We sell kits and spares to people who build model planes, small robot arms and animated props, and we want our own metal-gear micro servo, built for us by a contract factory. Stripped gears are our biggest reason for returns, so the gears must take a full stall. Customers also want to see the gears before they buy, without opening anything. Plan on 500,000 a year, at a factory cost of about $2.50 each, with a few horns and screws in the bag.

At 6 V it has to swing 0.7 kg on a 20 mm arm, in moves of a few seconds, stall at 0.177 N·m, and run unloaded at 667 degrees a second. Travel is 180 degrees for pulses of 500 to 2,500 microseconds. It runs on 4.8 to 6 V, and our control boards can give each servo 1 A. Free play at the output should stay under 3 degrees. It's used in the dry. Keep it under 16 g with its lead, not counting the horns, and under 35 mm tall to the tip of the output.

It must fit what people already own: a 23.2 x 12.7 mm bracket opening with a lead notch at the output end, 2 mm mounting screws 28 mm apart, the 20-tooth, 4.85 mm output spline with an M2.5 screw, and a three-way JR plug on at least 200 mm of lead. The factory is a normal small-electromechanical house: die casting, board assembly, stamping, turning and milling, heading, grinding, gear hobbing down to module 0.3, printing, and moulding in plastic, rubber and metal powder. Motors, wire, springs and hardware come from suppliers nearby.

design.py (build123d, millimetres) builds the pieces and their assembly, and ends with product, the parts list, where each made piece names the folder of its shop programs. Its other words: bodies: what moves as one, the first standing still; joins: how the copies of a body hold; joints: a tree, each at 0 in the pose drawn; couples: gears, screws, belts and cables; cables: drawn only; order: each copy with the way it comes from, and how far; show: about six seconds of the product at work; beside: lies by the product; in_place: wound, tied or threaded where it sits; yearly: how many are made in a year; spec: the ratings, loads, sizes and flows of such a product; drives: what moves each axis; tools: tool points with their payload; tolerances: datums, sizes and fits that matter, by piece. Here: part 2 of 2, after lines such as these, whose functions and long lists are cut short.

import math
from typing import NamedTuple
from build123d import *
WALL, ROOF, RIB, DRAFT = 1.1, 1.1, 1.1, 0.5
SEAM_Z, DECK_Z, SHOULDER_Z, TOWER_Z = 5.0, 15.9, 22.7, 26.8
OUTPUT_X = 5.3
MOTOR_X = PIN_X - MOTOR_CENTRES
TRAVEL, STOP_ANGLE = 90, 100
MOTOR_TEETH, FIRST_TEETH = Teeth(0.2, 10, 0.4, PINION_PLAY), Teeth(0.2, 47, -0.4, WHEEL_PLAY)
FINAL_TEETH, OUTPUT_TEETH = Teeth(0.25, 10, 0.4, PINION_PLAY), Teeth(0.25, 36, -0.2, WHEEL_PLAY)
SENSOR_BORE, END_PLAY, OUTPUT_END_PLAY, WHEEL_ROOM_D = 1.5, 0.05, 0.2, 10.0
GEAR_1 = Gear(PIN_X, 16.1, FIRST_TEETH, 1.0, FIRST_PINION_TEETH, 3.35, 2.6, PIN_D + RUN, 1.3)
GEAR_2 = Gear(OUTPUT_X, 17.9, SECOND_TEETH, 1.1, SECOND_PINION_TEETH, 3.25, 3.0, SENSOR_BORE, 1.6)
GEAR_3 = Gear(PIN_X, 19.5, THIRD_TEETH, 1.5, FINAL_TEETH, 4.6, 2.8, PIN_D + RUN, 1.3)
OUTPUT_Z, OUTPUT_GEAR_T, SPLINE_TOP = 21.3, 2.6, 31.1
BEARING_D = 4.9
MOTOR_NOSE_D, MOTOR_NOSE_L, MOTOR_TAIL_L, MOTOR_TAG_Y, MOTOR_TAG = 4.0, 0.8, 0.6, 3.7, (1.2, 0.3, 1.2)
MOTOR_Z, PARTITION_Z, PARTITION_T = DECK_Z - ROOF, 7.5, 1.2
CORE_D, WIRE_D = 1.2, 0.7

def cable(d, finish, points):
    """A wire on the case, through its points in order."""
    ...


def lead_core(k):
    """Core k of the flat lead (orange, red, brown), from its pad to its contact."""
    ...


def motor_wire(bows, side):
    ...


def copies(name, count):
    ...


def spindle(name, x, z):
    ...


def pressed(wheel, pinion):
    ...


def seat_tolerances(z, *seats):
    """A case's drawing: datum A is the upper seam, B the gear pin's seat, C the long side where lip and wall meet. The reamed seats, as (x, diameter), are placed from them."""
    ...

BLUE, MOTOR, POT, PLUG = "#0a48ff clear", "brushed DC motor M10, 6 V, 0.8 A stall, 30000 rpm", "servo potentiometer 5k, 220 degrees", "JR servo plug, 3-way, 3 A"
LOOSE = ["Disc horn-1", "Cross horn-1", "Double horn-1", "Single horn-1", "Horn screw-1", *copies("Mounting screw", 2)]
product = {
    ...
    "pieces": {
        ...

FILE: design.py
        "Potentiometer rotor": {"bought": POT, "material": "acetal (POM)", "finish": "black plastic", "grams": 0.08},
        "Potentiometer track": {"bought": POT, "material": "brass C260", "finish": "tin", "grams": 0.03},
        "Potentiometer collector": {"bought": POT, "material": "brass C260", "finish": "tin", "grams": 0.02},
        "Plug housing": {"bought": PLUG, "material": "PA6", "finish": "black plastic", "grams": 0.2},
        "Plug contact": {"bought": PLUG, "material": "phosphor bronze", "finish": "tin", "grams": 0.06},
        "Twist tie": {"bought": "twist tie 60 mm, coated wire", "material": "PVC", "finish": "black plastic", "grams": 0.15},
        "Horn screw": {"bought": "pan head screw M2.5 x 4, cross recess", "material": "steel", "finish": "nickel", "grams": 0.3},
        "Mounting screw": {"bought": "washer head tapping screw 2 x 8, cross recess", "material": "steel", "finish": "nickel", "grams": 0.28},
    },
    "bodies": {
        "case": ["Middle case-1"],
        "output": ["Output shaft-1", "Output gear-1", "Sensor shaft-1", "Potentiometer rotor-1"],
        "gear 3": ["Third wheel-1", "Third pinion-1"],
        "gear 2": ["Second wheel-1", "Second pinion-1"],
        "gear 1": ["First wheel-1", "First pinion-1"],
        "rotor": ["Motor rotor-1", "Motor pinion-1"],
    },
    # The motor is centred by its nose, keyed by its flats, and shut in between the deck and the cover.
    "joins": [
        ["Motor pinion-1", "Motor rotor-1", "press"],
        ["First pinion-1", "First wheel-1", "press"],
        ["Second pinion-1", "Second wheel-1", "press"],
        ["Third pinion-1", "Third wheel-1", "press"],
        ["Output shaft-1", "Output gear-1", "press"],  # on a knurl, which is rolled but not drawn
        ["Sensor shaft-1", "Output shaft-1", "press"],  # at mid travel, on an anvil that holds the sensor shaft's foot and the potentiometer
        ["Sensor shaft-1", "Potentiometer rotor-1", "press"],  # on the flat
        ["Gear pin-1", "Middle case-1", "press"],
        ["Potentiometer body-1", "Middle case-1", "press"],  # on four crush ribs
        ["Potentiometer track-1", "Control board-1", "solder"],
        ["Potentiometer collector-1", "Control board-1", "solder"],
        ["Label-1", "Middle case-1", "glue"],  # self-adhesive; its edges stick to the top case and the cover too
    ],
    "joints": [
        {**spindle("output", OUTPUT_X, TOWER_Z), "range": [-TRAVEL, TRAVEL]},  # as commanded; the lug meets its ribs at STOP_ANGLE
        spindle("gear 3", GEAR_3.x, GEAR_3.z),
        spindle("gear 2", GEAR_2.x, GEAR_2.z),  # it runs on the sensor shaft, and its angle is counted from the case
        spindle("gear 1", GEAR_1.x, GEAR_1.z),
        spindle("rotor", MOTOR_X, MOTOR_Z),
    ],
    "couples": [
        {"follows": "gear 3", "drive": "output", "ratio": -OUTPUT_TEETH.count / GEAR_3.pinion.count, "between": ["Third pinion-1", "Output gear-1"]},
        {"follows": "gear 2", "drive": "gear 3", "ratio": -GEAR_3.wheel.count / GEAR_2.pinion.count, "between": ["Second pinion-1", "Third wheel-1"]},
        {"follows": "gear 1", "drive": "gear 2", "ratio": -GEAR_2.wheel.count / GEAR_1.pinion.count, "between": ["First pinion-1", "Second wheel-1"]},
        {"follows": "rotor", "drive": "gear 1", "ratio": -GEAR_1.wheel.count / MOTOR_TEETH.count, "between": ["Motor pinion-1", "First wheel-1"]},
    ],
    # At 6 V the motor stalls with 1.32 mN m; through 204:1, at 90% a mesh, that is 0.177 N m (1.8 kgf cm).
    # With the greased train it draws 220 mA at 22700 rpm, which is 667 degrees a second.
    "drives": [{"joint": "output", "by": ["Motor can-1", "Motor rotor-1"], "rated": 0.137, "peak": 0.177, "speed": 667, "brake": False}],
    # The rated 1.4 kgf cm is 0.7 kg on an arm of 20 mm; the horns lie loose, so the load stands on the spline
    "tools": [{"on": "Output shaft-1", "at": [OUTPUT_X, 0, SPLINE_TOP], "payload_kg": 0.7}],
    # Rail VM: 4.8 to 6 V from the host, 0.8 A at stall, by the red and brown cores (28 AWG) to J1.2 and J1.1.
    # Rail +3V3: from regulator U2 on VM, 3 mA, for controller U1 and the potentiometer.
    # Command: pulses of 500 to 2500 us, by the orange core to J1.3, and through R1 to U1, whose weak pull-up holds the line when the host lets go of it.
    # Motor: MOSFET bridge Q1 to Q4 (4 A), interlocked by Q5, which drives, coasts and brakes, by two white wires (30 AWG) from J2.1 and J2.2 to the tags of the end cap.
    # Potentiometer: its three legs are soldered in the board; the wiper goes to U1's analogue input.
    # There is no brake, fan or stop button: the host stops the servo by cutting VM.
    "cables": [
        *[cable(CORE_D, f"{colour} plastic", lead_core(k)) for k, colour in enumerate(("#ff9a1e", "#e8202c", "#5e3230"))],
        cable(WIRE_D, "white plastic", motor_wire([(1.6, -3.4, 4.2), (-0.2, -3.3, 2.9), (-1.9, -3.6, 2.2)], -1)),
        cable(WIRE_D, "white plastic", motor_wire([(3.6, 3.2, 4.2), (3.2, 1, 3), (1.4, -1.4, 2.2), (-1.1, -1.3, 2), (-2, 1.2, 2)], 1)),
    ],
    # The lead comes with its plug crimped on. Lead and motor wires are soldered to the programmed board before it goes in; cables have no step
    "order": [
        {"group": "motor", "steps": [{"put": ["Motor can-1", "Motor end cap-1", "Motor rotor-1"]}, {"put": ["Motor pinion-1"], "from": [0, 0, 1], "travel": 5}]},
        {"group": "first gear", "steps": pressed("First wheel-1", "First pinion-1")},
        {"group": "second gear", "steps": pressed("Second wheel-1", "Second pinion-1")},
        {"group": "third gear", "steps": pressed("Third wheel-1", "Third pinion-1")},
        {"group": "output set", "steps": pressed("Output gear-1", "Output shaft-1")},  # this press closes the sensor shaft's seat, so that bore is sized last
        {"put": ["Middle case-1"]},
        {"put": ["Gear pin-1"], "from": [0, 0, 1], "travel": 8},
        {"put": ["@motor"], "from": [0, 0, -1], "travel": 18},
        {"put": ["Potentiometer body-1", "Potentiometer rotor-1", "Potentiometer track-1", "Potentiometer collector-1"], "from": [0, 0, -1], "travel": 16},
        {"put": ["@first gear"], "from": [0, 0, 1], "travel": 12},
        {"put": ["Sensor shaft-1"], "from": [0, 0, 1], "travel": 18},  # nothing meshes with it yet, so it is turned until its flat drops in
        {"put": ["@second gear"], "from": [0, 0, 1], "travel": 12},
        {"put": ["@third gear"], "from": [0, 0, 1], "travel": 10},
        {"put": ["@output set"], "from": [0, 0, 1], "travel": 8},
        {"put": ["Top case-1"], "from": [0, 0, 1], "travel": 18},
        {"put": ["Control board-1"], "from": [0, 0, -1], "travel": 8},
        {"put": ["Bottom cover-1"], "from": [0, 0, -1], "travel": 8},
        {"put": copies("Case screw", 4), "from": [0, 0, -1], "travel": 23},
        {"put": ["Label-1"], "from": [0, -1, 0], "travel": 6},
        {"put": ["Plug housing-1", *copies("Plug contact", 3)], "from": [1, 0, 0], "travel": 10},
        {"put": ["Twist tie-1"], "in_place": "tied"},
        {"put": LOOSE, "from": [0, 0, 1], "travel": 8},
    ],
    "beside": LOOSE,
    "tolerances": {
        "Middle case": seat_tolerances(DECK_Z - ROOF / 2, (OUTPUT_X, SENSOR_BORE), (MOTOR_X, MOTOR_NOSE_D)),
        "Top case": seat_tolerances(TOWER_Z - ROOF, (OUTPUT_X, BEARING_D)),
    },
    "show": [
        {"move": {"output": TRAVEL}, "seconds": 1.2},
        {"move": {"output": -TRAVEL}, "seconds": 2},
        {"move": {"output": -30}, "seconds": 0.8},
        {"move": {"output": 30}, "seconds": 0.8},
        {"move": {"output": 0}, "seconds": 1.2},
    ],
    "spec": {
        "grams": 14,
        "volts": 6,
        "watts": 4.8,  # at stall
        "loads": [{"joint": "output", "newton_metres": 0.177}],
    },
}
